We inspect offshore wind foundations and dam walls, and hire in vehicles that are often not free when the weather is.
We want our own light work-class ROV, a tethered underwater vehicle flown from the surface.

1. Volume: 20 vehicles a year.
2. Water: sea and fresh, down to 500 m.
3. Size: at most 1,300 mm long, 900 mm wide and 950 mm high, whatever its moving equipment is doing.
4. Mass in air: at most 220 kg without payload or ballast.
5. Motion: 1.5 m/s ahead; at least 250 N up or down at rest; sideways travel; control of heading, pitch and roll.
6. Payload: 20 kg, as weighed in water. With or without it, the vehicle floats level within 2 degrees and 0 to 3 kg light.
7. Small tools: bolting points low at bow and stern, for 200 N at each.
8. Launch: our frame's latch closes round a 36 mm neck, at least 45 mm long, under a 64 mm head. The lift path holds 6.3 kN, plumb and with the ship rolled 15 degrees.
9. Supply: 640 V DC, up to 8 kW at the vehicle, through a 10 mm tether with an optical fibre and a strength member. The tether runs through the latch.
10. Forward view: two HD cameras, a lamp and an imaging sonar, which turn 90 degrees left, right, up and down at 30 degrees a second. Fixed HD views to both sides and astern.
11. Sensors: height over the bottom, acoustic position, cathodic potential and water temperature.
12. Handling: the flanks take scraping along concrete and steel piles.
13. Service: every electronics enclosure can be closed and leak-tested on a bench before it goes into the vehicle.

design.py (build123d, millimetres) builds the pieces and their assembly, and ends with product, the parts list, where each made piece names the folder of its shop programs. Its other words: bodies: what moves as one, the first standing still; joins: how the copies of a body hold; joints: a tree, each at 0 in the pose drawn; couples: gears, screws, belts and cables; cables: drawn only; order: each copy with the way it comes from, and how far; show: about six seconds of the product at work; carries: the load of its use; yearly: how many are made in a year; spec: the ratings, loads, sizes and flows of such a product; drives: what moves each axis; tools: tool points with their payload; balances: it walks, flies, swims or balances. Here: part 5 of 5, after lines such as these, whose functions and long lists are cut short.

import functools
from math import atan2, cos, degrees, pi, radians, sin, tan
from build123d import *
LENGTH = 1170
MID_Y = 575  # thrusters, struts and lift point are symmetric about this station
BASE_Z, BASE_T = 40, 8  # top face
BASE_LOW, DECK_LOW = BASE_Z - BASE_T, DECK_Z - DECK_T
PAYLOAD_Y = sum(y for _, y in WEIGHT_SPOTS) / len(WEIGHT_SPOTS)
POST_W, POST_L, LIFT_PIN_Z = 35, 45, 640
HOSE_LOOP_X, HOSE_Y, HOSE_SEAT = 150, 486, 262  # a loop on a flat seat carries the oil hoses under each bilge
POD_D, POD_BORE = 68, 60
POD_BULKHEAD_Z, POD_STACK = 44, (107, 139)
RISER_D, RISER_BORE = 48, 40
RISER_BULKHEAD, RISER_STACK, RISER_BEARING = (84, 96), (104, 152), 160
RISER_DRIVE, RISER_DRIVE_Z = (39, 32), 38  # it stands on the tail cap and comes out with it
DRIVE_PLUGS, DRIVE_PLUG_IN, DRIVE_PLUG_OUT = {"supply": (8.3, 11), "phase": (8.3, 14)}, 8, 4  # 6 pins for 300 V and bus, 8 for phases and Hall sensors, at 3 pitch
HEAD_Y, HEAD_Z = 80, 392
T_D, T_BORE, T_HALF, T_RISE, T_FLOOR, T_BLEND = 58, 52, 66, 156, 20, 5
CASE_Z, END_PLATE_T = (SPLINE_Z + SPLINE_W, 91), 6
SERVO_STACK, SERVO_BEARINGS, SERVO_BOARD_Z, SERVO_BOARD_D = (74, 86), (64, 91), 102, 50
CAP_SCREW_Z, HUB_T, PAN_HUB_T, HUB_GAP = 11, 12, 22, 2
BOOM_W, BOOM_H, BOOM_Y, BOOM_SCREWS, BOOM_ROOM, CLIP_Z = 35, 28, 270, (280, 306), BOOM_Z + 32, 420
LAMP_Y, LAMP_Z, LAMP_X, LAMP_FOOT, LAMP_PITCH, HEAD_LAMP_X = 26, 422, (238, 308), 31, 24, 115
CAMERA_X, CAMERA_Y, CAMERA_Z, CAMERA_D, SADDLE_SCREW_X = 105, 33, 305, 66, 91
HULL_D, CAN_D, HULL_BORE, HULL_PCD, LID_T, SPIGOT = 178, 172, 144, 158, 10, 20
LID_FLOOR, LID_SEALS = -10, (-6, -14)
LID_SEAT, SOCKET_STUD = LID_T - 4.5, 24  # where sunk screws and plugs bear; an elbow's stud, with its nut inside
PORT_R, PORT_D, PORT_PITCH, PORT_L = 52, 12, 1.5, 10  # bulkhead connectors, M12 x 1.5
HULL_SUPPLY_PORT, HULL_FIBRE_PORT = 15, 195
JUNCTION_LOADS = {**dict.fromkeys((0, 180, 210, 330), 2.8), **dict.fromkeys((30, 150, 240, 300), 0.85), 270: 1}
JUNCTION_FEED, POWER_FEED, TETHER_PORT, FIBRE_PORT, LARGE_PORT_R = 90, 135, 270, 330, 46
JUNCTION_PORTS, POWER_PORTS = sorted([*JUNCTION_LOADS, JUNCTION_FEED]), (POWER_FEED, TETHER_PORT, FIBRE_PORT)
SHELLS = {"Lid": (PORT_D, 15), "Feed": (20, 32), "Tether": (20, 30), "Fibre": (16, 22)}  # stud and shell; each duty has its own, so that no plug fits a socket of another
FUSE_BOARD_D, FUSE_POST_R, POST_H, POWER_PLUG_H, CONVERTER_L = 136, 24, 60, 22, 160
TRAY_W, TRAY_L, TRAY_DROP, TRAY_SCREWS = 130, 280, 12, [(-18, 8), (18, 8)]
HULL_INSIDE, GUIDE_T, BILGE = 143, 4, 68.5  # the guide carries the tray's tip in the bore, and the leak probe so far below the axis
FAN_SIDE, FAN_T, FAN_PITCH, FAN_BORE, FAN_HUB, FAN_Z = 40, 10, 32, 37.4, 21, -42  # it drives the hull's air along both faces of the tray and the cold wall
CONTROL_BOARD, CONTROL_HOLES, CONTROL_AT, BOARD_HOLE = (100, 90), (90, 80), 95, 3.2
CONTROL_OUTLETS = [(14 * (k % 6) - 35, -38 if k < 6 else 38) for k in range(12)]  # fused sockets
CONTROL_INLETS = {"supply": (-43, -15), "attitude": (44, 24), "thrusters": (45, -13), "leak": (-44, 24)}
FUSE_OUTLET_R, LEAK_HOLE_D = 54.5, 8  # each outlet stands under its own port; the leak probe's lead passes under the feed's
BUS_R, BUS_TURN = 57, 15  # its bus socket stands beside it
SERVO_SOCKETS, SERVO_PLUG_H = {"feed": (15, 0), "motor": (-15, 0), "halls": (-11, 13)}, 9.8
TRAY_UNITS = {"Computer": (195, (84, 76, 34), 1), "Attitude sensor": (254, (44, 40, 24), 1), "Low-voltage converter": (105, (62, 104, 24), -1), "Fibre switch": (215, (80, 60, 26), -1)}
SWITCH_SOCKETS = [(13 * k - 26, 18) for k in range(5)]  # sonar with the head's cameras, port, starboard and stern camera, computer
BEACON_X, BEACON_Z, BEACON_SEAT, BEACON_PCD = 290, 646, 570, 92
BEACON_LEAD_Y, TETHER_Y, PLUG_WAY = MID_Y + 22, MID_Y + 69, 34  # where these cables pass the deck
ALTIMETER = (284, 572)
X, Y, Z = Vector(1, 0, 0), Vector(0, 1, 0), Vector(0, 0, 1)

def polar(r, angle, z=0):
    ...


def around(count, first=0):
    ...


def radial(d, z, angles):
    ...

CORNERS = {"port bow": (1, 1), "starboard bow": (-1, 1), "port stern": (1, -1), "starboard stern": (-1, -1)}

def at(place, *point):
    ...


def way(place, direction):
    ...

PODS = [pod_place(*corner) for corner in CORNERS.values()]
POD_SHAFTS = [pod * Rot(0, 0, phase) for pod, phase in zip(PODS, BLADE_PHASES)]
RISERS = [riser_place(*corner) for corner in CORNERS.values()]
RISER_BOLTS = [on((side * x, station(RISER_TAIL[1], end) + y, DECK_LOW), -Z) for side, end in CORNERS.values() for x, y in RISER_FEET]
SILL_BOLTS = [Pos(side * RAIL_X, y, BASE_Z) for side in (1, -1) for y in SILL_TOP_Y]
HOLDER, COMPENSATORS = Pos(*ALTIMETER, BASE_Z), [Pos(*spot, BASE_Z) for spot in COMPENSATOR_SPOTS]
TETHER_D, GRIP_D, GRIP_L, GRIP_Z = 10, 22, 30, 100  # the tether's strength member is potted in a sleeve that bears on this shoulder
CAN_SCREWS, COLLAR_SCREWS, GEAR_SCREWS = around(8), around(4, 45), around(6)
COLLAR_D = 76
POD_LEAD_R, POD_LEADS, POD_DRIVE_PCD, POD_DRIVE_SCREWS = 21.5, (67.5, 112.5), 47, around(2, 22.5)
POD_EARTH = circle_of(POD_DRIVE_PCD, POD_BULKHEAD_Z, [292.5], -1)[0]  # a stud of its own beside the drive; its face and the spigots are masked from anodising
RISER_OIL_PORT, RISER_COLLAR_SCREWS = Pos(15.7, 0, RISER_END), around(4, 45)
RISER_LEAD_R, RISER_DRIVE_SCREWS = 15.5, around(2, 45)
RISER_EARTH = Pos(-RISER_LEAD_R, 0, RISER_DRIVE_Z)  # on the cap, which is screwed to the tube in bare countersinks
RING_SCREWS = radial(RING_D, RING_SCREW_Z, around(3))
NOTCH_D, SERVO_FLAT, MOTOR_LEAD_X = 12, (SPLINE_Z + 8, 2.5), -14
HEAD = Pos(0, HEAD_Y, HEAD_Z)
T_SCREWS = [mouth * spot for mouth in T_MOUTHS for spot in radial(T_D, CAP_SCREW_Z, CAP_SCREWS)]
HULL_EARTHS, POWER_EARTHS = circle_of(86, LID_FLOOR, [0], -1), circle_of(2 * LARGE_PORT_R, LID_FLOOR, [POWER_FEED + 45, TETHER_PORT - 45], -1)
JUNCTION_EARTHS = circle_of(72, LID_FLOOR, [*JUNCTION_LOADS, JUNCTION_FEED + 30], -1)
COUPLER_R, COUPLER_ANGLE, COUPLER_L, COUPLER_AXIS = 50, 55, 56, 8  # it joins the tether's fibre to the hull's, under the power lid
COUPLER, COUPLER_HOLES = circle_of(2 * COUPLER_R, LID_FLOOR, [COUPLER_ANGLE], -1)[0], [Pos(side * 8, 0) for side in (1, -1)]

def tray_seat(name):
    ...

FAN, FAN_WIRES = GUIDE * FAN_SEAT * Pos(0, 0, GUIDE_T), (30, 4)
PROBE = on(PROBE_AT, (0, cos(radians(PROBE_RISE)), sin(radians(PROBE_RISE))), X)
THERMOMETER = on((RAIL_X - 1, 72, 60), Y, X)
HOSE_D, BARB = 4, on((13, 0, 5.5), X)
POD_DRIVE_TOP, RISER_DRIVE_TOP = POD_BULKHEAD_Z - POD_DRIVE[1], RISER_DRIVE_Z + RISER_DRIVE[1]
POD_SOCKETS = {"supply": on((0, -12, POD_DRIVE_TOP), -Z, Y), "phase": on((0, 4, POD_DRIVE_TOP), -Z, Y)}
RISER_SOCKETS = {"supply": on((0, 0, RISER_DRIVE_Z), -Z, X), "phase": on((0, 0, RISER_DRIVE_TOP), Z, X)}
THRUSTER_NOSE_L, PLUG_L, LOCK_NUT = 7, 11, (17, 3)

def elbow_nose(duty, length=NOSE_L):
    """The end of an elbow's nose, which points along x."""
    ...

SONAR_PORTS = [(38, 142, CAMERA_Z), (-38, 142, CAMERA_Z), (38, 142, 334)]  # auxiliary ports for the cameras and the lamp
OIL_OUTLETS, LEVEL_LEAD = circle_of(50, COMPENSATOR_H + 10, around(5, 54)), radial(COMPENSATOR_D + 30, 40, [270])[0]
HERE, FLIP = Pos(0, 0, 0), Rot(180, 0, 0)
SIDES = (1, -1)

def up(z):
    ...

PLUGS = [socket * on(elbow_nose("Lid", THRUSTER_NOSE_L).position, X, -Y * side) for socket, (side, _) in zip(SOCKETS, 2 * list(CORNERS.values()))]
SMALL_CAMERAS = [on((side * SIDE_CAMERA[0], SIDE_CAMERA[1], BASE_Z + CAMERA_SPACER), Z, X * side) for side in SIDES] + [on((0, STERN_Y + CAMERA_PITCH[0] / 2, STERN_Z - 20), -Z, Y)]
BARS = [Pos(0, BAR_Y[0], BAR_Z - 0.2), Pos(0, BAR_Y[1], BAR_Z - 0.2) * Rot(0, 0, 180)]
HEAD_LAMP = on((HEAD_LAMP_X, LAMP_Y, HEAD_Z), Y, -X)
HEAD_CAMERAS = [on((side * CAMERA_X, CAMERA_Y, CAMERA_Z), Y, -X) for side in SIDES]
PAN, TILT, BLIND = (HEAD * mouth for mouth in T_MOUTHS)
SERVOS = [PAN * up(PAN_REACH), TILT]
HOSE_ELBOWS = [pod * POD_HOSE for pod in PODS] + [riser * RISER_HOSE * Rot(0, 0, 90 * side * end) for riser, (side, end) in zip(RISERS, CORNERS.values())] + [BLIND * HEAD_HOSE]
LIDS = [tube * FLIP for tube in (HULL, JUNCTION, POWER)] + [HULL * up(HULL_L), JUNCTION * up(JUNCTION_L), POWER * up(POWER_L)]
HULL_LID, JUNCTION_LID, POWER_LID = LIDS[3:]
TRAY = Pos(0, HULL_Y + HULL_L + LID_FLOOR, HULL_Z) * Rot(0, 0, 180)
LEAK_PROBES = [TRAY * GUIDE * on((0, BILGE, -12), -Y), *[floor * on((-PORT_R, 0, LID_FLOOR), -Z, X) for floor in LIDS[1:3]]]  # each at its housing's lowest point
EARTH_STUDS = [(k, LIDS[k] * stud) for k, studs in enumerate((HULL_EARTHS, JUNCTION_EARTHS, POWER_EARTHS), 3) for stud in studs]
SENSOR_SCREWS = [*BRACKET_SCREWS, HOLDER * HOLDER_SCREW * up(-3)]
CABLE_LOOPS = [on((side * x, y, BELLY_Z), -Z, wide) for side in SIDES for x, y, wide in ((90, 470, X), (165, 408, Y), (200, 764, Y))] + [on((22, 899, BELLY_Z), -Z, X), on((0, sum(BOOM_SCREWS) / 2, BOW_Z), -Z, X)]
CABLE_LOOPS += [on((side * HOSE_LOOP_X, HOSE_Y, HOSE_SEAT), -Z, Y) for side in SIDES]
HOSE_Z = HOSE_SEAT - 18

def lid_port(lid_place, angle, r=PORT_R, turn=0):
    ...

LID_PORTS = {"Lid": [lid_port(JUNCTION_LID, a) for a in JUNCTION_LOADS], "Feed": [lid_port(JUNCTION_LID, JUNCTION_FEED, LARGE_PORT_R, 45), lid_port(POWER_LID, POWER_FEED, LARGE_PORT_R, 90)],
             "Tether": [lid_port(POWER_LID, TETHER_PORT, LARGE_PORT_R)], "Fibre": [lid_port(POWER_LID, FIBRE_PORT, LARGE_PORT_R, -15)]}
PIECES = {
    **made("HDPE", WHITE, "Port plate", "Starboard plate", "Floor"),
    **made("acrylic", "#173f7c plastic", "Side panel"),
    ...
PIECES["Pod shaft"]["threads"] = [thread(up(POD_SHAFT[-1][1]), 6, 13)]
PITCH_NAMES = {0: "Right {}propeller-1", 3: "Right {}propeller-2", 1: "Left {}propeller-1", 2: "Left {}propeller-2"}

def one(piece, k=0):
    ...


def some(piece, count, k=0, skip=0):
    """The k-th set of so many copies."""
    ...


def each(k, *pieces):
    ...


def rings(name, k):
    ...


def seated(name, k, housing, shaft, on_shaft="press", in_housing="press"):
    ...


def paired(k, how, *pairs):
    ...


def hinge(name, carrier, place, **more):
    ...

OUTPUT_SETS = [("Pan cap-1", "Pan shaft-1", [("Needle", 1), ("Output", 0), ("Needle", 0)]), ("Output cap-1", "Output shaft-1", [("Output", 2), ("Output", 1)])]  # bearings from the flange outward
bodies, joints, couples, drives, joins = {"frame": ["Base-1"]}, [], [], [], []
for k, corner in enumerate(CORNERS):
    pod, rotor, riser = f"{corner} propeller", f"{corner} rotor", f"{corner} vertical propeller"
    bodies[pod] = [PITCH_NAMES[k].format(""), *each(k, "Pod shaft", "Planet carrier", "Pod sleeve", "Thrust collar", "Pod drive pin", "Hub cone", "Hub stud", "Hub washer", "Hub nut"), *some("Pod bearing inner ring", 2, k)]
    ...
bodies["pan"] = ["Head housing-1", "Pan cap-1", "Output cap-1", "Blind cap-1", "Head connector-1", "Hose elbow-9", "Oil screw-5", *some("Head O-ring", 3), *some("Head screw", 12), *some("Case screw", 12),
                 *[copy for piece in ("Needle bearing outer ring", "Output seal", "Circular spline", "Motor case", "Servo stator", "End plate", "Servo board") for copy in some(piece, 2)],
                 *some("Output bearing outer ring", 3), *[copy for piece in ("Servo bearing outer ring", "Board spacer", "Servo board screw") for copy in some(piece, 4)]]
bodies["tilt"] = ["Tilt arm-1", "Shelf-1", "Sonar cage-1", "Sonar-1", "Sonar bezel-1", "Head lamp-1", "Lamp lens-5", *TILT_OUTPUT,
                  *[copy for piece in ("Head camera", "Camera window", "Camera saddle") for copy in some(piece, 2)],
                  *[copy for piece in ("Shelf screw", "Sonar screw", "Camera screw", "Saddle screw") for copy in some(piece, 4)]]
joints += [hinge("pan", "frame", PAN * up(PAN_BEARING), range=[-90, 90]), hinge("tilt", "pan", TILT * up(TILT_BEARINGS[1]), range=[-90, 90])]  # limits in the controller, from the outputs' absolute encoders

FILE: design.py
for k, (axis, ratio) in enumerate((("pan", 100), ("tilt", -100))):  # the pan drive's flexspline stands still and its case turns
    bodies[f"{axis} rotor"] = each(k, "Servo shaft", "Servo rotor", "Wave generator", "Generator screw") + some("Servo bearing inner ring", 2, k)
    joints.append(hinge(f"{axis} rotor", "pan", SERVOS[k] * up(SERVO_STACK[0])))
    couples.append({"follows": f"{axis} rotor", "drive": axis, "ratio": ratio, "between": each(k, "Wave generator", "Flexspline"), "unit": True})
    drives.append({"joint": axis, "by": each(k, "Servo stator", "Servo rotor"), "rated": 7.5, "peak": 18, "speed": 30})
    joins += paired(k, "glue", ("Servo stator", "Motor case"), ("Servo rotor", "Servo shaft"), ("Encoder magnet", "Encoder rod"))
    cap, shaft, bearings = OUTPUT_SETS[k]
    joins += [[one("Encoder rod", k), shaft, "glue"], [one("Output seal", k), cap, "press"]]
    for name, i in bearings:
        fit = "glue" if name == "Needle" else "press"  # a needle bearing's rings don't locate each other, so retaining compound holds them
        joins += seated(name, i, cap, shaft, fit, fit)
    joins += seated("Servo", 2 * k, *each(k, "Motor case", "Servo shaft"), "glue") + seated("Servo", 2 * k + 1, *each(k, "End plate", "Servo shaft"), "glue")
for k in range(2):
    joins += [[one("Deck stringer", k), other, "weld"] for other in ("Deck-1", "Lift post-1", one("Deck knee", k), *some("Deck rib", 2))] + [[one("Deck knee", k), "Deck-1", "weld"]]
    joins += [[one("Gusset", k), one("Strut", k + 2), "weld"], [one("Deck rib", k), "Deck-1", "weld"], [one("Side panel", k), "Fairing-1", "glue"], [one("Potted insert", k), "Fairing-1", "glue"]]
joins += [["Fairing-1", "Float-1", "glue"], ["Beacon post-1", "Fairing-1", "glue"], ["Tether grip-1", "Bullet-1", "glue"]]
joins += [[probe, seat, "glue"] for probe, seat in zip(some("Leak probe", 3), ["Tray guide-1", *some("Can floor", 2)])]
joins += [[loop, "Belly float-1", "glue"] for loop in some("Cable loop", len(CABLE_LOOPS))] + [[grommet, "Tray-1", "snap"] for grommet in some("Grommet", 2)]


# ================================================================ Order of assembly
def put(what, direction=None, travel=60):
    step = {"put": [what] if isinstance(what, str) else what}
    if isinstance(direction, list):
        return {**step, "path": direction}
    return {**step, "from": direction, "travel": travel} if direction else step


def built(name, steps, direction, travel=60):
    """A group that is built aside, and its way in."""
    return [{"group": name, "steps": steps}, put(f"@{name}", direction, travel)]


def screwed(names, frame, spots):
    return [put(name, way(frame * spot, Z), 20) for name, spot in zip(names, spots)]


def earth_steps(k, direction):
    return [put(copy, direction) for copy in each(k, "Thruster earth terminal", "Thruster earth screw")]


def driver_steps(name, k, direction):
    return [put(each(k, f"{name} driver", f"{name} supply plug", f"{name} phase plug"), direction), put(some(f"{name} driver screw", 2, k), direction)]


def socket_steps(k, tail):
    return built(f"elbow {k + 1}", [put(each(k, "Thruster socket", "Thruster plug")), put(one("Socket lock nut", k), -tail, 20)], tail)


def pod_steps(k):
    pod, own = PODS[k], lambda piece: one(piece, k)
    nose, tail, seals = way(pod, Z), way(pod, -Z), some("Pod O-ring", 3, k)
    return built(f"thruster {k + 1}", [
        put(own("Pod tube")), put(own("Pod stator"), nose, 110),
        *built(f"pod nose {k + 1}", [
            put(own("Pod nose")), *[put(seal, tail) for seal in some("Pod seal", 2, k)], put(seals[0], tail),
            *built(f"pod shaft {k + 1}", [put(own("Pod shaft")), put(rings("Pod", 2 * k), nose, 70), put(rings("Pod", 2 * k + 1), nose, 70), put(own("Pod sleeve"), nose)], tail, 80),
            *[put(own(piece), tail, 30) for piece in ("Pod circlip", "Planet carrier", "Ring gear", "Motor plate")], put(some("Gear screw", 6, k), tail)], nose),
        put(own("Duct carrier"), nose), *screwed(some("Collar screw", 4, k), pod, radial(COLLAR_D, 0, COLLAR_SCREWS)),
        *built(f"pod rotor {k + 1}", [put(own("Rotor shaft")), put(own("Pod rotor"), tail), put(rings("Pod tail", k), tail), put(rings("Rotor", k), nose), put(own("Sun gear"), nose)], tail, 110),
        *built(f"pod bulkhead {k + 1}", [put(own("Pod bulkhead")), put(own("Pod shim"), nose), put(seals[1], nose), put(seals[2], tail), *driver_steps("Pod", k, tail), *earth_steps(k, tail)], tail, 50),
        *built(f"pod can {k + 1}", [put(own("Pod can")), put(own("Hose elbow"), -Z), *socket_steps(k, tail)], tail, 50),
        *screwed(some("Can screw", 8, k), pod, radial(POD_D, 0, CAN_SCREWS)), put(own("Pod oil screw"), nose),
        put(own("Thrust collar"), nose), put(own("Pod drive pin"), way(POD_SHAFTS[k], X)), put(PITCH_NAMES[k].format(""), nose),
        *[put(own(piece), nose) for piece in ("Hub stud", "Hub cone", "Hub washer", "Hub nut")],
        put(own("Duct"), nose, 150), put(some("Duct screw", 8, k), tail, 25),
        *built(f"stand {k + 1}", [put(own("Pedestal foot")), put(own("Pedestal"), Z), put(own("Cradle"), Z)], -Z), put(some("Pod bolt", 2, k), -Z, 130)], Z, 300)


def riser_steps(k):
    riser, own = RISERS[k], lambda piece: one(piece, k)
    nose, tail, seals = way(riser, Z), way(riser, -Z), each(k, "Riser O-ring", "Riser cap O-ring")
    return built(f"vertical thruster {k + 1}", [
        put(own("Riser tube")), put(own("Riser stator"), nose, 90),
        *built(f"riser bulkhead {k + 1}", [put(own("Riser bulkhead")), put(own("Riser shim"), nose)], tail, 90), put(one("Hose elbow", k + 4), way(riser, -X)),
        *built(f"riser rotor {k + 1}", [put(own("Riser shaft")), put(own("Riser rotor"), tail, 80), put(rings("Riser tail", k), tail), put(rings("Riser", k), nose), put(own("Riser sleeve"), nose)], nose, 100),
        *built(f"riser nose {k + 1}", [put(own("Riser nose")), *[put(seal, tail) for seal in some("Riser seal", 2, k)], put(seals[0], tail)], nose, 60),
        *built(f"riser cap {k + 1}", [put(own("Riser cap")), put(seals[1], nose), *socket_steps(k + 4, tail), *earth_steps(k + 4, nose), *driver_steps("Riser", k, nose)], tail, 70),
        *screwed(some("Riser cap screw", 4, k), riser, radial(RISER_D, 0, around(4))),
        put(own("Riser drive pin"), way(riser, X)), put(own("Riser carrier"), nose, 90), *screwed(some("Riser collar screw", 4, k), riser, radial(RISER_D, 0, RISER_COLLAR_SCREWS)),
        put(own("Oil screw"), nose), put(PITCH_NAMES[k].format("riser "), nose, 70), put(own("Riser hub screw"), nose),
        put(own("Riser duct"), nose, 70), *screwed(some("Riser duct screw", 3, k), riser, RING_SCREWS)], Z, 130)


def servo_steps(k):
    servo, own = SERVOS[k], lambda piece: one(piece, k)
    inner, outer, (cap, shaft, bearings) = way(servo, Z), way(servo, -Z), OUTPUT_SETS[k]
    first, *others = [put(rings(*bearing), outer, 80) for bearing in bearings]
    return built(f"head drive {k + 1}", [
        put(cap), put(own("Head O-ring"), inner), put(own("Output seal"), inner, 80),
        *built(f"output {k + 1}", [put(shaft), first, *[put("Bearing spacer-1", outer)] * k, *others], inner, 100),
        put(own("Flexspline"), inner), put(some("Flexspline screw", 6, k), inner), put(own("Encoder rod"), inner), put(own("Circular spline"), inner),
        *built(f"generator {k + 1}", [put(own("Servo shaft")), put(own("Wave generator"), inner), put(own("Generator screw"), way(servo, X))], inner, 60),
        *built(f"servo motor {k + 1}", [put(own("Motor case")), put(rings("Servo", 2 * k), inner), put(own("Servo stator"), inner)], inner, 50), put(own("Servo rotor"), inner),
        *built(f"end plate {k + 1}", [put(own("End plate")), put(rings("Servo", 2 * k + 1), outer)], inner, 20), put(some("Case screw", 6, k), inner),
        put(own("Encoder magnet"), inner), put(some("Board spacer", 2, k), inner), put(own("Servo board"), inner), put(some("Servo board screw", 2, k), inner)], outer, 135)


def lid_steps(k, name, *fittings):
    out = way(LIDS[k], Z)
    plug = "Depth sensor-1" if k == 3 else one("Relief valve", k) if k < 3 else one("Vacuum plug", k - 4)
    earth = [put([one(piece, i) for i, (owner, _) in enumerate(EARTH_STUDS) if owner == k], -out) for piece in ("Earth terminal", "Earth screw") if k >= 3]
    return [put(name), put(one("Lid O-ring", 2 * k), -out), put(one("Lid O-ring", 2 * k + 1), -out), put(one("Port seal", k), out), put(plug, out), *earth, *fittings]


def strut_steps(k):
    gusset = [put(one("Gusset", k - 2), -X * SIDES[k - 2]), put(one("Gusset block", k - 2), Y), put(some("Gusset screw", 4, k - 2), -Y)] if k > 1 else []
    return built(f"strut {k + 1}", [put(one("Strut", k)), put(one("Strut pad", 2 * k), -Z), put(one("Strut pad", 2 * k + 1), Z), *gusset], Z, 300)


def bar_steps(k):
    ends = [put(one("Bar block", 2 * k + i), way(BARS[k], X * side)) for i, side in enumerate(SIDES)]
    return built(f"crossbar {k + 1}", [put(one("Crossbar", k)), *ends, put(some("Bar washer", 8, k), Z), put(some("Bar screw", 8, k), Z)], way(BARS[k], -Y), 90)


def plate_steps(k, name):
    out = X * SIDES[k]
    return built(name.lower(), [put(one(name)), put(some("Staple", 3, k), out), put(some("Staple nut", 6, k), -out)], out)


def side_steps(k):
    out = X * SIDES[k]
    lamps = [put(each(2 * k + i, "Lamp", "Lamp lens"), -Y, 130) for i in (0, 1)]
    return [put(some("Plate screw", 21, k), out), put(some("Small plate screw", 2, k), out), put(some("Anode", 2, k), out), put(some("Anode screw", 2, k), out),
            put(one("Fender", k), -Y), put(one("Fender screw", k), -Y),
            *built(f"lamps {k + 1}", [put(one("Lamp strap", k)), *lamps, put(some("Lamp screw", 4, k), -Z)], -Y, 190),
            put(some("Strap screw", 4, k), out), put(some("Strap nut", 4, k), -out, 15), put(one("Chin screw", k), -Z, 25)]


def flat(lists):
    return [item for items in lists for item in items]


def can_steps(k, name, *fittings):
    """Each can is closed and leak-tested on the bench, and comes off the base sealed."""
    return built(f"{name.lower()} can", [
        *lid_steps(k, one("Can floor", k - 1)), put(one("Leak probe", k), Z), put(one(f"{name} tube"), Z), put(some("Lid screw", 8, k), -Z),
        *built(name.lower(), lid_steps(k + 3, one(f"{name} lid"), *fittings), Z, 190), put(some("Lid screw", 8, k + 3), Z)], Z)


HULL_STEPS = built("hull", [
    put("Hull tube-1"), *built("front lid", lid_steps(0, "Blank lid-1"), -Y, 40), put(some("Lid screw", 8), -Y),
    *built("electronics", lid_steps(3, "Hull lid-1", put([*some("Hull connector", 10), "Hull supply connector-1", "Hull fibre connector-1"], Y),
                                    put("Tray-1", -Y), put(some("Tray screw", 2), -Y), put(some("Grommet", 2), Z, 10),
                                    put("Tray guide-1", -Y), put(["Fan frame-1", "Fan rotor-1"], -Y), put(some("Fan screw", 4), -Y), put("Leak probe-1", X),
                                    put(["Computer-1", "Attitude sensor-1"], Z), put(some("Unit screw", 4), Z), put(["Low-voltage converter-1", "Fibre switch-1"], -Z), put(some("Unit screw", 4, 1), -Z),
                                    put(some("Short standoff", 4), Z), put("Control board-1", Z), put(some("Board screw", 4), Z)), Y, 320),
    put(some("Lid screw", 8, 3), Y)], Z, 60)
CAN_STEPS = [
    *can_steps(1, "Junction", put([*some("Lid socket", 9), "Feed socket-1"], Z), put([*some("Elbow nut", 9), "Feed nut-1"], -Z), put(some("Long standoff", 4), -Z), put("Fuse board-1", -Z), put(some("Board screw", 4, 1), -Z)),
    *can_steps(2, "Power", put(["Feed socket-2", "Tether socket-1", "Fibre socket-1"], Z), put([*some("Feed nut", 2, skip=1), "Fibre nut-1"], -Z), put("Fibre coupler-1", -Z), put(some("Coupler screw", 2), -Z),
               put("Power converter-1", -Z), put(some("Converter screw", 3), -Z, 180)),
    put(some("Can foot screw", 8), -Z), *[put(one(f"{duty} plug", k), [way(port, X * 8), Z * 50]) for duty, ports in LID_PORTS.items() for k, port in enumerate(ports)]]
DECK_STEPS = built("deck", [
    put("Deck-1"), put(some("Deck rib", 2), Z),
    *built("lift yoke", [put("Lift post-1"), *[put(one(piece, k), X * side) for piece in ("Deck stringer", "Deck knee") for k, side in enumerate(SIDES)]], Z),
    put(some("Deck rail", 2), Z), put(some("Nut rail", 2), -Z), put(some("Rail screw", 8), Z), put("Boom-1", Z), put("Cable clamp-1", -Y), put("Clamp screw-1", -Y),
    put(some("Boom screw", 2), -Z), *flat(map(riser_steps, range(4))), put(some("Riser foot screw", len(RISER_BOLTS)), -Z),
    put("Belly float-1", -Z, 120), put(some("Float washer", 6, 1), -Z), put(some("Belly screw", 6), -Z), *[put(one("Cable loop", k), way(loop, Z), 10) for k, loop in enumerate(CABLE_LOOPS)]], Z, 150)
HEAD_STEPS = built("head", [
    put("Head housing-1"), *servo_steps(0), *servo_steps(1),
    *built("blind cap", [put("Blind cap-1"), put("Head O-ring-3", X), put("Head connector-1", -X), put("Hose elbow-9", -X)], -X, 30), *screwed(some("Head screw", 12), HEAD, T_SCREWS),
    put("Oil screw-5", -X), put("Vent screw-1", Z), put("Thrust washer-1", Z), put("Thrust washer-2", X),
    *built("sensors", [put("Shelf-1"), put("Tilt arm-1", Z), put(["Head lamp-1", "Lamp lens-5"], Z), put(some("Shelf screw", 4), -Z), put("Sonar cage-1", -Z), put(["Sonar-1", "Sonar bezel-1"], -Z, 80),
                       put(some("Sonar screw", 4), Z),
                       *flat(built(f"camera {k + 1}", [put(each(k, "Head camera", "Camera window")), put(one("Camera saddle", k), Z), put(some("Camera screw", 2, k), Z)], -Z, 80) for k in (0, 1)),
                       put(some("Saddle screw", 4), Z)], [X * 14, Z * -70]),
    put("Cross screw-2", -Y), put("Cross nut-2", Y)], -Z, PAN_HUB_T + 3)
ORDER = [
    put("Base-1"), put(some("Sill", 2), -Z), put(some("Sill screw", len(SILL_BOLTS)), Z), put("Floor-1", Z), put(some("Floor screw", 4), -Z), put(some("Payload strip", 2), Z), put(some("Strip screw", 4), -Z),
    put(some("Hull saddle", 2), Z), *HULL_STEPS, put(some("Hull screw", 4), -Z), *CAN_STEPS,
    put("Altimeter holder-1", Z), put(some("Holder screw", 3), -Z), put("Altimeter-1", Z), *screwed(["Sensor screw-3"], HERE, SENSOR_SCREWS[2:]),
    put(some("Compensator", 2), Z), put(some("Compensator screw", 6), Z), put(some("Camera spacer", 8), Z), put(some("Small camera", 2), Z), put(some("Side camera screw", 8), -Z),
    *flat(map(strut_steps, range(4))), put(some("Strut screw", 8) + some("Block screw", 2), -Z),
    *flat(map(pod_steps, range(4))), put(some("Foot screw", 12), Z, 30), put(some("Foot screw", 4, 3), -Z), *DECK_STEPS, put(some("Strut screw", 8, 1), Z),
    *HEAD_STEPS, put("Cross screw-1", -X), put("Cross nut-1", X),
    *built("buoyancy", [put("Fairing-1"), put(some("Potted insert", 2), -Z), put("Float-1", -Z, 240), put("Side panel-1", X), put("Side panel-2", -X), put("Beacon post-1", Z)], Z, 320),
    put(some("Float washer", 6), Z, 80), put(some("Float screw", 6), Z, 270),
    *plate_steps(0, "Port plate"), *plate_steps(1, "Starboard plate"), *bar_steps(0), *bar_steps(1),
    *built("stern", [put("Stern bar-1"), put("Small camera-3", -Z), put(some("Stern camera screw", 2), Z)], Y, 120), *side_steps(0), *side_steps(1),
    *built("probes", [put("Probe bracket-1"), put("Corrosion probe-1", way(PROBE, Z)), put("Temperature probe-1", Y), *screwed(some("Sensor screw", 2), HERE, SENSOR_SCREWS)], -Y, 190),
    put(some("Bracket screw", 2), X),
    put("Beacon-1", Z, 90), put("Beacon ring-1", Z), put(some("Beacon washer", 4), Z), put(some("Beacon screw", 4), Z),
    *built("lift point", [put("Bullet-1"), put("Tether grip-1", -Z, 130)], Z, 100), put("Lift bolt-1", [X * 70.5, Z * 80]), put("Lift nut-1", -X, 25),
    put(some("Trim weight", 6) + some("Block anode", 2), -Z), put(some("Weight screw", 16), -Z)]

# ================================================================ Cables
# 640 V DC, 7.7 A, 13 A peak: from the surface supply down the tether to the power can. The stop button is at the surface: it opens the tether's contactor,
#     the converter discharges the bus, and the control board's watchdog zeroes thrust when the fibre link drops.
# 300 V DC, 15.6 A, 25 A peak: from the 26.7 A power converter to the fuse board in the junction can; from there one fused cable to each thruster's driver
#     (horizontal 2.8 A, limited to 4.5 A, 5 A fuse; vertical 0.85 A, limited to 1.5 A, 2 A fuse), which feeds its stator and reads its Hall sensors, and one to the hull (1 A, 2 A fuse).
#     Each of these cables has an earth core, with a stud of its own at both ends, and the isolated thruster bus, RS-485 with its own common;
#     on the fuse board an 850 V blocking unit in each of its three cores cuts a flooded branch off, and diodes clamp the trunk there and on the control board.
# 24 V DC, 8.5 A, 11.5 A peak: from the 12.5 A low-voltage converter to the fan and the control board; from there fused to the lamps (3 A, dimmed), to each servo board
#     (1 A, 2.4 A peak, on its own 3 A plug and fuse; it measures its motor's current and reads its Hall sensors and the output's encoder),
#     and to computer, fibre hub, sonar, beacon, altimeter, depth sensor, oil level sensors and probes.
# Ethernet: side and stern cameras (8 Mbit/s each, fed by the hub), the sonar with both head cameras (50 Mbit/s) and the computer each have a port of the hub;
#     its fibre meets the tether's in the coupler under the power lid.
# Leak probes: the hull's on the control board; those of both cans on the power converter, which reports them and the insulation of the 300 V on the thruster bus.
# Oil, 1.1 l in two circuits: one compensator has a hose to each horizontal thruster, the other to each vertical one and to the head; 60 K swells a circuit by 30 of its compensator's 250 ml.
#     The computer reads both levels on the altimeter's outlet: it warns when one falls, and calls for the dive to end at a third.
def route(body, d, corners, frame=HERE):
    """Points along straight runs between the corners, with bends of a little over three diameters."""
    points = [at(frame, corner) for corner in corners]
    runs = [(b - a).normalized() for a, b in zip(points, points[1:])]
    through = [[body, points[0], runs[0]]]
    for corner, before, after in zip(points[1:], runs, runs[1:]):
        back = 3.4 * d * tan(radians(before.get_angle(after)) / 2)
        through += [[body, corner - before * back, before], [body, corner + after * back, after]]
    return through + [[body, points[-1], runs[-1]]]


def cable(d, *corners, body="frame", frame=HERE, finish="black rubber", then=()):
    return {"d": d, "finish": finish, "through": route(body, d, corners, frame) + flat(route(other, d, more) for other, *more in then)}


def wire(frame, *corners, d=1.5, body="frame", finish="red plastic"):
    """A single core."""
    return cable(d, *corners, body=body, frame=frame, finish=finish)


def lead(frame, *corners, body="frame"):
    """Several cores in one sleeve."""
    return cable(3.5, *corners, body=body, frame=frame, finish="grey plastic")


def inside_hull(side, rise):
    """From the back of a hull connector, in the tray's frame."""
    x, _, z = at(TRAY.inverse(), from_hull(side, rise)[0])
    return [(x, 0, z), (x, 13, z)]


def to_board(start, socket, height):
    x, _, z = start[-1]
    past_neck = [(44 if x > 0 else -44, 18, -20)] * (z < -30) + [(0.8 * x if z > -30 else 40 if x > 0 else -40, 26, height)] * (z < 0)
    return lead(TRAY, *start, *past_neck, (*socket, height), (*socket, 15 - TRAY_DROP))


def on_board(spot):
    return spot[0], spot[1] + CONTROL_AT


def from_plug(duty, port, run):
    return [at(port * elbow_nose(duty), 0, 0, SHELLS[duty][1] + z) for z in (0, run)]


def from_outlet(angle, run=25):
    return from_plug("Lid", lid_port(JUNCTION_LID, angle), run)


def from_hull(side, rise, run=24):
    return [at(lid_port(HULL_LID, 90 + side * (90 - rise)), 0, 0, 45 + z) for z in (0, run)]


def to_plug(k, run=30):
    return [at(PLUGS[k], 11 + x, 0, PLUG_L / 2) for x in (run, 0)]


def up_boom(side, top):
    """Through the clamp on the boom, toward the bight that gives the head its range."""
    return [(side * 7, y, z) for y, z in ((258, 290), (258, 378), (BOOM_Y - 3, 404), (BOOM_Y - 3, top))]


def to_earth(lid_place, start, stud, d=2):
    """A connector's earth core, over to its stud."""
    level = LID_FLOOR - 7 * d
    return wire(lid_place, start, (start.X, start.Y, level), at(stud, 0, 0, 7 * d), at(stud, 0, 0, 4.8), d=d, finish=EARTH)


def to_coupler(port, sense):
    """A fibre's pigtail, round the converter's heat spreader."""
    end = COUPLER_ANGLE + 360 * (sense > 0) - sense * 60
    bows = [polar(COUPLER_R + 5, a, LID_FLOOR - 24) for a in range(port + sense * 25, end, sense * 30)]
    return wire(POWER_LID, polar(LARGE_PORT_R + 4, port, STUD_END), polar(LARGE_PORT_R + 4, port, LID_FLOOR - 24), *bows,
                *[at(COUPLER, 0, sense * (COUPLER_L / 2 + run), COUPLER_AXIS) for run in (5, 0)], d=2, finish="yellow plastic")


def into(socket, x, y, above):
    """Down into a driver's plug."""
    return [at(socket, x, y, DRIVE_PLUG_OUT + z) for z in (above, 0)]


def riser_lead(start, aside, y, **more):
    """From the stator, with three quarters of a turn of slack, so that the driver is plugged outside the tube."""
    r = RISER_LEAD_R + aside
    turn = [polar(r, start + 45 * k, RISER_BULKHEAD[0] - 5.5 + 0.2 * k) for k in range(7)]
    return [wire(riser, polar(r, start, RISER_STACK[0] - 5), *turn, *into(RISER_SOCKETS["phase"], 1.5 * sin(radians(start)), y, 5.7), d=1.2, **more) for riser in RISERS]


def ribbon(frame, *corners):
    """A flat lead of four or five cores inside the head."""
    return cable(1.2, *corners, body="pan", frame=frame, finish="grey plastic")


def on_servo(servo, socket, above=0):
    return at(servo, *SERVO_SOCKETS[socket], SERVO_PLUG_TOP + above)


def round_board(y, above):
    """From a servo's stator through the notches of end plate and board."""
    rim = 2.8 - T_BORE / 2
    return [(MOTOR_LEAD_X, y, SERVO_STACK[1] + 3), (MOTOR_LEAD_X, y, CASE_Z[1] + 2), (rim, y, CASE_Z[1] + 4), (rim, y, SERVO_PLUG_TOP + above)]


def to_switch(k):
    """Under the converter to a socket of the hub, in the tray's frame."""
    socket = at(tray_seat("Fibre switch"), *SWITCH_SOCKETS[k], TRAY_UNITS["Fibre switch"][1][2] - 4)
    return [(socket.X, 52, socket.Z - 17), socket - Z * 17, socket]


def leak_lead(k, end, *corners):
    """A turn of slack on the can's floor lets the lid be lifted out."""
    return wire(HERE, *[at(LEAK_PROBES[k], 0, 0, z) for z in (4, 11)], *[at(LIDS[k], polar(PORT_R, a, LID_FLOOR - 11)) for a in range(225, end, 45)], *corners)


def hose(circuit, k, *corners, then=()):
    start = (COMPENSATORS[circuit] * OIL_OUTLETS[k]).position
    return cable(HOSE_D, start, start + Z * 22, *corners, finish="black plastic", then=then)


def to_port(lane):
    y = HOSE_Y + 4.5 * (lane - 2)
    return [(-222, y, HOSE_Z), (222, y, HOSE_Z)]


def to_pod(k, height=HOSE_Z):
    behind = at(HOSE_ELBOWS[k] * BARB, 0, 0, 36)
    return [(behind.X, behind.Y, height), behind, at(HOSE_ELBOWS[k] * BARB, 0, 0, 0)]


def to_riser(k):
    barb = HOSE_ELBOWS[k + 4] * BARB
    return [at(barb, 0, 0, 65) - Z * 38, at(barb, 0, 0, 20), at(barb, 0, 0, 0)]


EARTH, STUD_END = "green and yellow plastic", LID_T - SOCKET_STUD
PLUG_TOP, SERVO_PLUG_TOP = LID_FLOOR - POST_H + POWER_PLUG_H, SERVO_BOARD_Z + 1.6 + SERVO_PLUG_H
HEADER_TOP = LID_FLOOR - POST_H + 15  # the leads run straight through their plugs into the fuse board's headers
# The pan drive is plugged before it goes in; its lead is drawn back through the cross tube and coiled in the blind cap. The tilt drive is plugged through that cap's mouth.
PAN_SLACK = [(-3, 0, PORT_L), (-3, 0, 15.5), *[polar(18, 180 + 45 * k, 15.5 + 0.55 * k) for k in range(13)]]
CABLES = [
    cable(TETHER_D, *from_plug("Tether", *LID_PORTS["Tether"], 120.5), (0, TETHER_Y, 678), (0, MID_Y, 678), (0, MID_Y, LIFT_PIN_Z + 186), finish="yellow rubber"),  # the tether's tail
    cable(12, *from_plug("Feed", LID_PORTS["Feed"][1], 46), *from_plug("Feed", LID_PORTS["Feed"][0], 14)[::-1]),
    cable(5, *from_plug("Fibre", *LID_PORTS["Fibre"], 22), (83, 787, 124), (102, 720, 124), (102, 610, 124), *from_hull(1, -15)[::-1]),  # fibre
    cable(7, *from_outlet(270, 32), *from_hull(-1, 15, 33)[::-1]),
    cable(5, *from_hull(1, 15), (100, 545, 248), *[(BEACON_X, BEACON_LEAD_Y, z) for z in (253, 420)], *[(BEACON_X, MID_Y, z) for z in (520, BEACON_Z - 74)]),
    cable(5, *from_hull(-1, -15), (-102, 610, 124), (-102, 720, 124), (-50, 770, 124), (50, 770, 124), (50, 770, 308), (28, 870, 308), (10, 950, 305), at(SMALL_CAMERAS[2], -55, 0, 16), at(SMALL_CAMERAS[2], -38, 0, 16)),
    *[cable(4, *from_hull(1, -75), (-40, 548, 56), (-112, 520, 56), (-140, 500 - 6 * k, 80), *[at(stand * LEVEL_LEAD, 0, 0, z) for z in (28, 0)]) for k, stand in enumerate(COMPENSATORS[::-1])],  # oil levels
    cable(4, *from_hull(1, -75), (120, 560, 48), (230, 610, 48), (256, 600, 236), (*ALTIMETER, 236), (*ALTIMETER, BASE_Z + 178)),
    cable(4, *from_hull(-1, -75), (30, 540, 48), (195, 540, 48), (195, 424, 66), (356, 400, 66), at(THERMOMETER, 0, 0, 130), at(THERMOMETER, 0, 0, 67)),
    cable(4, *from_hull(-1, -75), (96, 545, 70), (100, 530, 240), (100, 414, 314), (190, 414, 314), (308, 350, 314), (308, 240, 314), at(PROBE, 0, 0, 122), at(PROBE, 0, 0, 102)),
    cable(5, *from_hull(-1, 75), (-7, 540, 290), *up_boom(-1, 462), (-7, 150, 462), (-60, 140, 462), (-75, 205, 458), (-135, 180, 452), (-126, 140, 450),
          then=[("pan", (-118, 106, 448), (-112, HEAD_Y, 446), (-112, HEAD_Y, HEAD_Z), at(BLIND, 0, 0, -16))]),
    cable(6, *from_hull(1, 75), (7, 540, 290), *up_boom(1, 452), (7, 170, 452), (70, 150, 452), (90, 215, 440), (30, 225, 395), (15, 202, 375),
          then=[("tilt", (0, 178, 342), (0, 178, 318), (0, 152, 318))]),
    cable(4, at(HEAD_LAMP, 0, -30, 104), at(HEAD_LAMP, 0, -45, 104), (80, 168, 345), (38, 168, 334), SONAR_PORTS[2], body="tilt"),
    ribbon(BLIND, (3, 0, PORT_L), (3, 0, 16), (SERVO_SOCKETS["feed"][0], 0, 26), at(BLIND.inverse(), on_servo(SERVOS[1], "feed"))),
    ribbon(HERE, *[at(BLIND, corner) for corner in PAN_SLACK], *[at(HEAD, x, 0, z) for x, z in ((-44, 23), (-22.5, 23), (-21, 29))], on_servo(SERVOS[0], "feed", 4), on_servo(SERVOS[0], "feed")),
    *[wire(servo * Pos(0, y), *round_board(0, 4.5), on_servo(HERE, "motor", 4.5), on_servo(HERE, "motor"), d=1.2, body="pan") for servo in SERVOS for y in (-2.5, 0, 2.5)],
    *[ribbon(servo, *round_board(4.2, 1), on_servo(HERE, "halls", 1), on_servo(HERE, "halls", -4)) for servo in SERVOS],
    *[wire(pod * Pos(x, 0), *[polar(POD_LEAD_R, POD_LEADS[0], z) for z in (POD_STACK[0] - 6, POD_DRIVE_TOP - 11)], *into(POD_SOCKETS["phase"], 0, 3, 7)) for pod in PODS for x in (-1.7, 0, 1.7)],  # phases
    *[wire(pod, *[polar(POD_LEAD_R, POD_LEADS[1], z) for z in (POD_STACK[0] - 6, POD_DRIVE_TOP - 13)], *into(POD_SOCKETS["phase"], 0, -3, 9), d=2, finish="grey plastic") for pod in PODS],  # Hall sensors
    *[wire(pod * Pos(x, 0), (0, 0, PORT_L), (0, 0, PORT_L + 5), *into(POD_SOCKETS["supply"], 0, 0, 5)) for pod in PODS for x in (-3, 0, 3)],  # both poles and the bus
    *flat(riser_lead(90, aside, 2 * aside) for aside in (-1.6, 0, 1.6)), *riser_lead(270, 0, 0, finish="grey plastic"),
    *[wire(riser * Pos(0, y), (0, 0, PORT_L), (0, 0, PORT_L + 4), (7, 0, PORT_L + 12), *into(RISER_SOCKETS["supply"], 0, 0, 4)) for riser in RISERS for y in (-3, 0, 3)],
    *[lead(JUNCTION_LID, polar(PORT_R, a, STUD_END), polar(FUSE_OUTLET_R, a, PLUG_TOP), polar(FUSE_OUTLET_R, a, HEADER_TOP)) for a in JUNCTION_LOADS],
    *[lead(JUNCTION_LID, *[(3 * side, LARGE_PORT_R - 3, z) for z in (STUD_END, PLUG_TOP + 14)], (11 * side, 0, PLUG_TOP + 14), (11 * side, 0, HEADER_TOP)) for side in SIDES],
    *[wire(JUNCTION_LID, polar(PORT_R, a + 4, STUD_END), polar(PORT_R, a + 4, -SPIGOT), *[polar(BUS_R, a + BUS_TURN, LID_FLOOR - POST_H + z) for z in (26, 8)], d=2, finish="grey plastic") for a in JUNCTION_PORTS],
    leak_lead(1, 630, *[at(JUNCTION_LID, polar(PORT_R + 2, JUNCTION_FEED, z)) for z in (-100, STUD_END)]),
    leak_lead(2, 540, *[at(POWER_LID, -x, 0, z) for x, z in ((58, -170), (58, -37), (38, -37))]),
    *[lead(POWER_LID, polar(LARGE_PORT_R - 3, a + turn, STUD_END), polar(LARGE_PORT_R - 3, a + turn, LID_FLOOR - 30)) for a in POWER_PORTS[:2] for turn in (-4, 4)],
    to_coupler(TETHER_PORT, -1), to_coupler(FIBRE_PORT, 1),
    *[to_earth(POWER_LID, polar(LARGE_PORT_R, a, STUD_END), stud, 3) for a, stud in zip((POWER_FEED + 8, TETHER_PORT - 8), POWER_EARTHS)],
    *[to_earth(JUNCTION_LID, polar(PORT_R, a - 4, STUD_END), stud) for a, stud in zip(JUNCTION_LOADS, JUNCTION_EARTHS)],
    to_earth(JUNCTION_LID, polar(LARGE_PORT_R + 3, JUNCTION_FEED + 2, STUD_END), JUNCTION_EARTHS[-1], 3), to_earth(HULL_LID, polar(PORT_R, HULL_SUPPLY_PORT, LID_FLOOR), *HULL_EARTHS),
    *[wire(pod, (4, -2, PORT_L), (4, -2, PORT_L + 6), *[at(POD_EARTH, 0, 0, z) for z in (28, 3.8)], finish=EARTH) for pod in PODS],  # each thruster's earth core
    *[wire(riser, (-4, 0, PORT_L), (-8.2, 0, 22), (-8.2, 0, RISER_DRIVE_Z - 0.5), at(RISER_EARTH, 2.8, 0, 2.5), finish=EARTH) for riser in RISERS],
    *[to_board(inside_hull(*port), on_board(CONTROL_OUTLETS[outlet]), 20 + 4 * (outlet // 2))
      for port, outlet in (((1, 45), 0), ((-1, 45), 1), ((1, 75), 2), ((-1, 75), 3), ((-1, 75), 4), ((1, 75), 5), ((1, 15), 8), ((1, -75), 9), ((-1, -75), 11))],
    to_board(inside_hull(-1, 15), on_board(CONTROL_INLETS["thrusters"]), 20),
    to_board([(0, -6, 0), (0, 16, 0), (0, 40, 44)], on_board(CONTROL_OUTLETS[10]), 44),  # depth sensor
    to_board([(-32, 157, 16)], on_board(CONTROL_OUTLETS[6]), 16),  # computer
    to_board([(-40, 195, -27), (-52, 186, -27), (-52, 165, -27), (-52, 165, 24)], on_board(CONTROL_OUTLETS[7]), 24),  # fibre hub
    wire(TRAY, (0, TRAY_L - 15.5, 2 - BILGE), (0, 258, 2 - BILGE), (-44, 245, -45), (-54, 167, -32), (-54, 167, 18), *[(*on_board(CONTROL_INLETS["leak"]), z) for z in (18, 15 - TRAY_DROP)]),  # leak probe
    to_board([(22, 262, 4), (52, 245, 8), (52, 150, 18)], on_board(CONTROL_INLETS["attitude"]), 18),
    to_board([(-20, 53, -28), (-48, 28, -28), (-48, 28, 22)], on_board(CONTROL_INLETS["supply"]), 22),
    lead(TRAY, *inside_hull(-1, 15), (48, 26, -28), (20, 53, -28)),  # 300 V to the low-voltage converter
    lead(TRAY, *inside_hull(1, -15), (-46, 40, -36), (-46, 160, -36), (-24, 185, -33)),  # fibre
    lead(TRAY, *inside_hull(1, 75), (-40, 18, 30), (-40, 18, -28), *to_switch(0)),  # Ethernet: sonar and head cameras
    *[lead(TRAY, *inside_hull(*port), *to_switch(k)) for k, port in enumerate(((1, -45), (-1, -45), (-1, -15)), 1)],  # side and stern cameras
    lead(TRAY, (42, 175, 6), (52, 165, 6), (52, 165, -40), *to_switch(4)[1:]),  # computer
    *[wire(TRAY * up(z), at(FAN, FAN_SIDE / 2, FAN_WIRES[1], 5), at(FAN, *FAN_WIRES, 5), at(FAN, *FAN_WIRES, -112), (20, 157, -30), d=1.2) for z in (-0.7, 0.7)],  # fan
    hose(0, 0, (-232, 560, 200), *to_port(3), (222, 700, HOSE_Z), *to_pod(2)), hose(0, 4, *to_port(1), *to_pod(0)), hose(0, 1, *to_pod(3, 192)), hose(0, 3, *to_pod(1, 192)),
    hose(1, 0, *to_port(2), (227, 750, HOSE_Z), (235, 764, 305), *to_riser(2)), hose(1, 3, *to_port(0), *to_riser(0)), hose(1, 1, *to_riser(3)), hose(1, 2, *to_riser(1)),
    hose(1, 4, to_port(4)[0], (-14, HOSE_Y + 9, HOSE_Z), (-4, 420, 283), (-4, 253, 283), (-13, 253, 378), (-13, 253, 457), (-13, 156, 457), (-56, 146, 457), (-72, 210, 453), (-133, 182, 447), (-122, 140, 445),
         then=[("pan", (-110, 112, 444), at(HOSE_ELBOWS[8] * BARB, 0, 0, 26), at(HOSE_ELBOWS[8] * BARB, 0, 0, 0))]),  # tied along the head's cable
]
for k, side in enumerate(SIDES):
    bearing = lambda angle: 90 + side * (angle - 90)
    CABLES += [
        cable(7, *from_outlet(bearing(330)), (side * 205, 600, 234), (side * 250, 490, 234), *to_plug(k, 48)),
        cable(7, *from_outlet(bearing(0)), (side * 215, 700, 234), *to_plug(k + 2, 48)),
        cable(7, *from_outlet(bearing(300)), (side * 90, 500, 305), (side * 90, 412, 305), (side * 190, 410, 305), (side * 280, 368, 300), *to_plug(k + 4)),
        cable(7, *from_outlet(bearing(30), 80), (side * 165, 760, 310), (side * 270, 765, 312), *to_plug(k + 6, 40)),
        cable(5, *from_hull(side, -45), (side * 110, 600, 76), at(SMALL_CAMERAS[k], -66, 0, 16), at(SMALL_CAMERAS[k], -38, 0, 16)),
        cable(4, at(HEAD_CAMERAS[k], 0, 0, 120), at(HEAD_CAMERAS[k], 0, 0, 134), (side * 38, CAMERA_Y + 134, CAMERA_Z), SONAR_PORTS[k], body="tilt"),
        *[cable(4, *from_hull(side, 45), (side * 37, 540, 292), (side * 60, 405, 313), (side * 195, 403, 313), (side * 287, 364, 310), (side * 287, 364, 374), (side * 250, 340, 374),
                (side * 250, 255, 374), (side * (x + 250) / 2, 204, 374), (side * x, 185, LAMP_Z), (side * x, LAMP_Y + 148, LAMP_Z)) for x in LAMP_X]]

PODS_AHEAD = lambda turns: {f"{corner} propeller": 360 * turns * side for corner, (side, _) in CORNERS.items()}
RISERS_DOWN = lambda turns: {f"{corner} vertical propeller": -360 * turns * side * end for corner, (side, end) in CORNERS.items()}

product = {
    "name": "Light work-class ROV",
    "yearly": 20,
    "pieces": PIECES,
    "bodies": bodies,
    "joins": joins,
    "joints": joints,
    "couples": couples,
    "drives": drives,
    "tools": [{"on": "Base-1", "at": [0, PAYLOAD_Y, BASE_LOW], "payload_kg": 20}],  # a skid, bolted on in place of the trim weights
    "carries": [{"on": some("Crossbar", 2), "newtons": 200}],
    "balances": True,  # it swims
    "cables": CABLES,
    "order": ORDER,
    "show": [{"move": RISERS_DOWN(2), "seconds": 1, "steady": True},
             {"light": True, "seconds": 0.5},
             {"move": {**PODS_AHEAD(2), **RISERS_DOWN(4), "pan": 55, "tilt": -20}, "seconds": 1.5, "steady": True},
             {"move": {**PODS_AHEAD(5), **RISERS_DOWN(6), "pan": -55, "tilt": -55}, "seconds": 2, "steady": True},
             {"move": {**PODS_AHEAD(7), **RISERS_DOWN(8), "pan": 0, "tilt": 40}, "seconds": 1.5, "steady": True},
             {"move": {**PODS_AHEAD(8), **RISERS_DOWN(9), "tilt": 0}, "seconds": 1}],
    "spec": {"grams": 196000, "size": [780, LENGTH, 842], "volts": 640, "watts": 8000,
             "loads": [{"on": "Bullet-1", "newtons": 6300, "way": [sin(radians(lean)), 0, cos(radians(lean))], "at": [0, MID_Y, LIFT_PIN_Z + 136]} for lean in (0, 15)]},  # launch and recovery, plumb and with the ship rolling
}
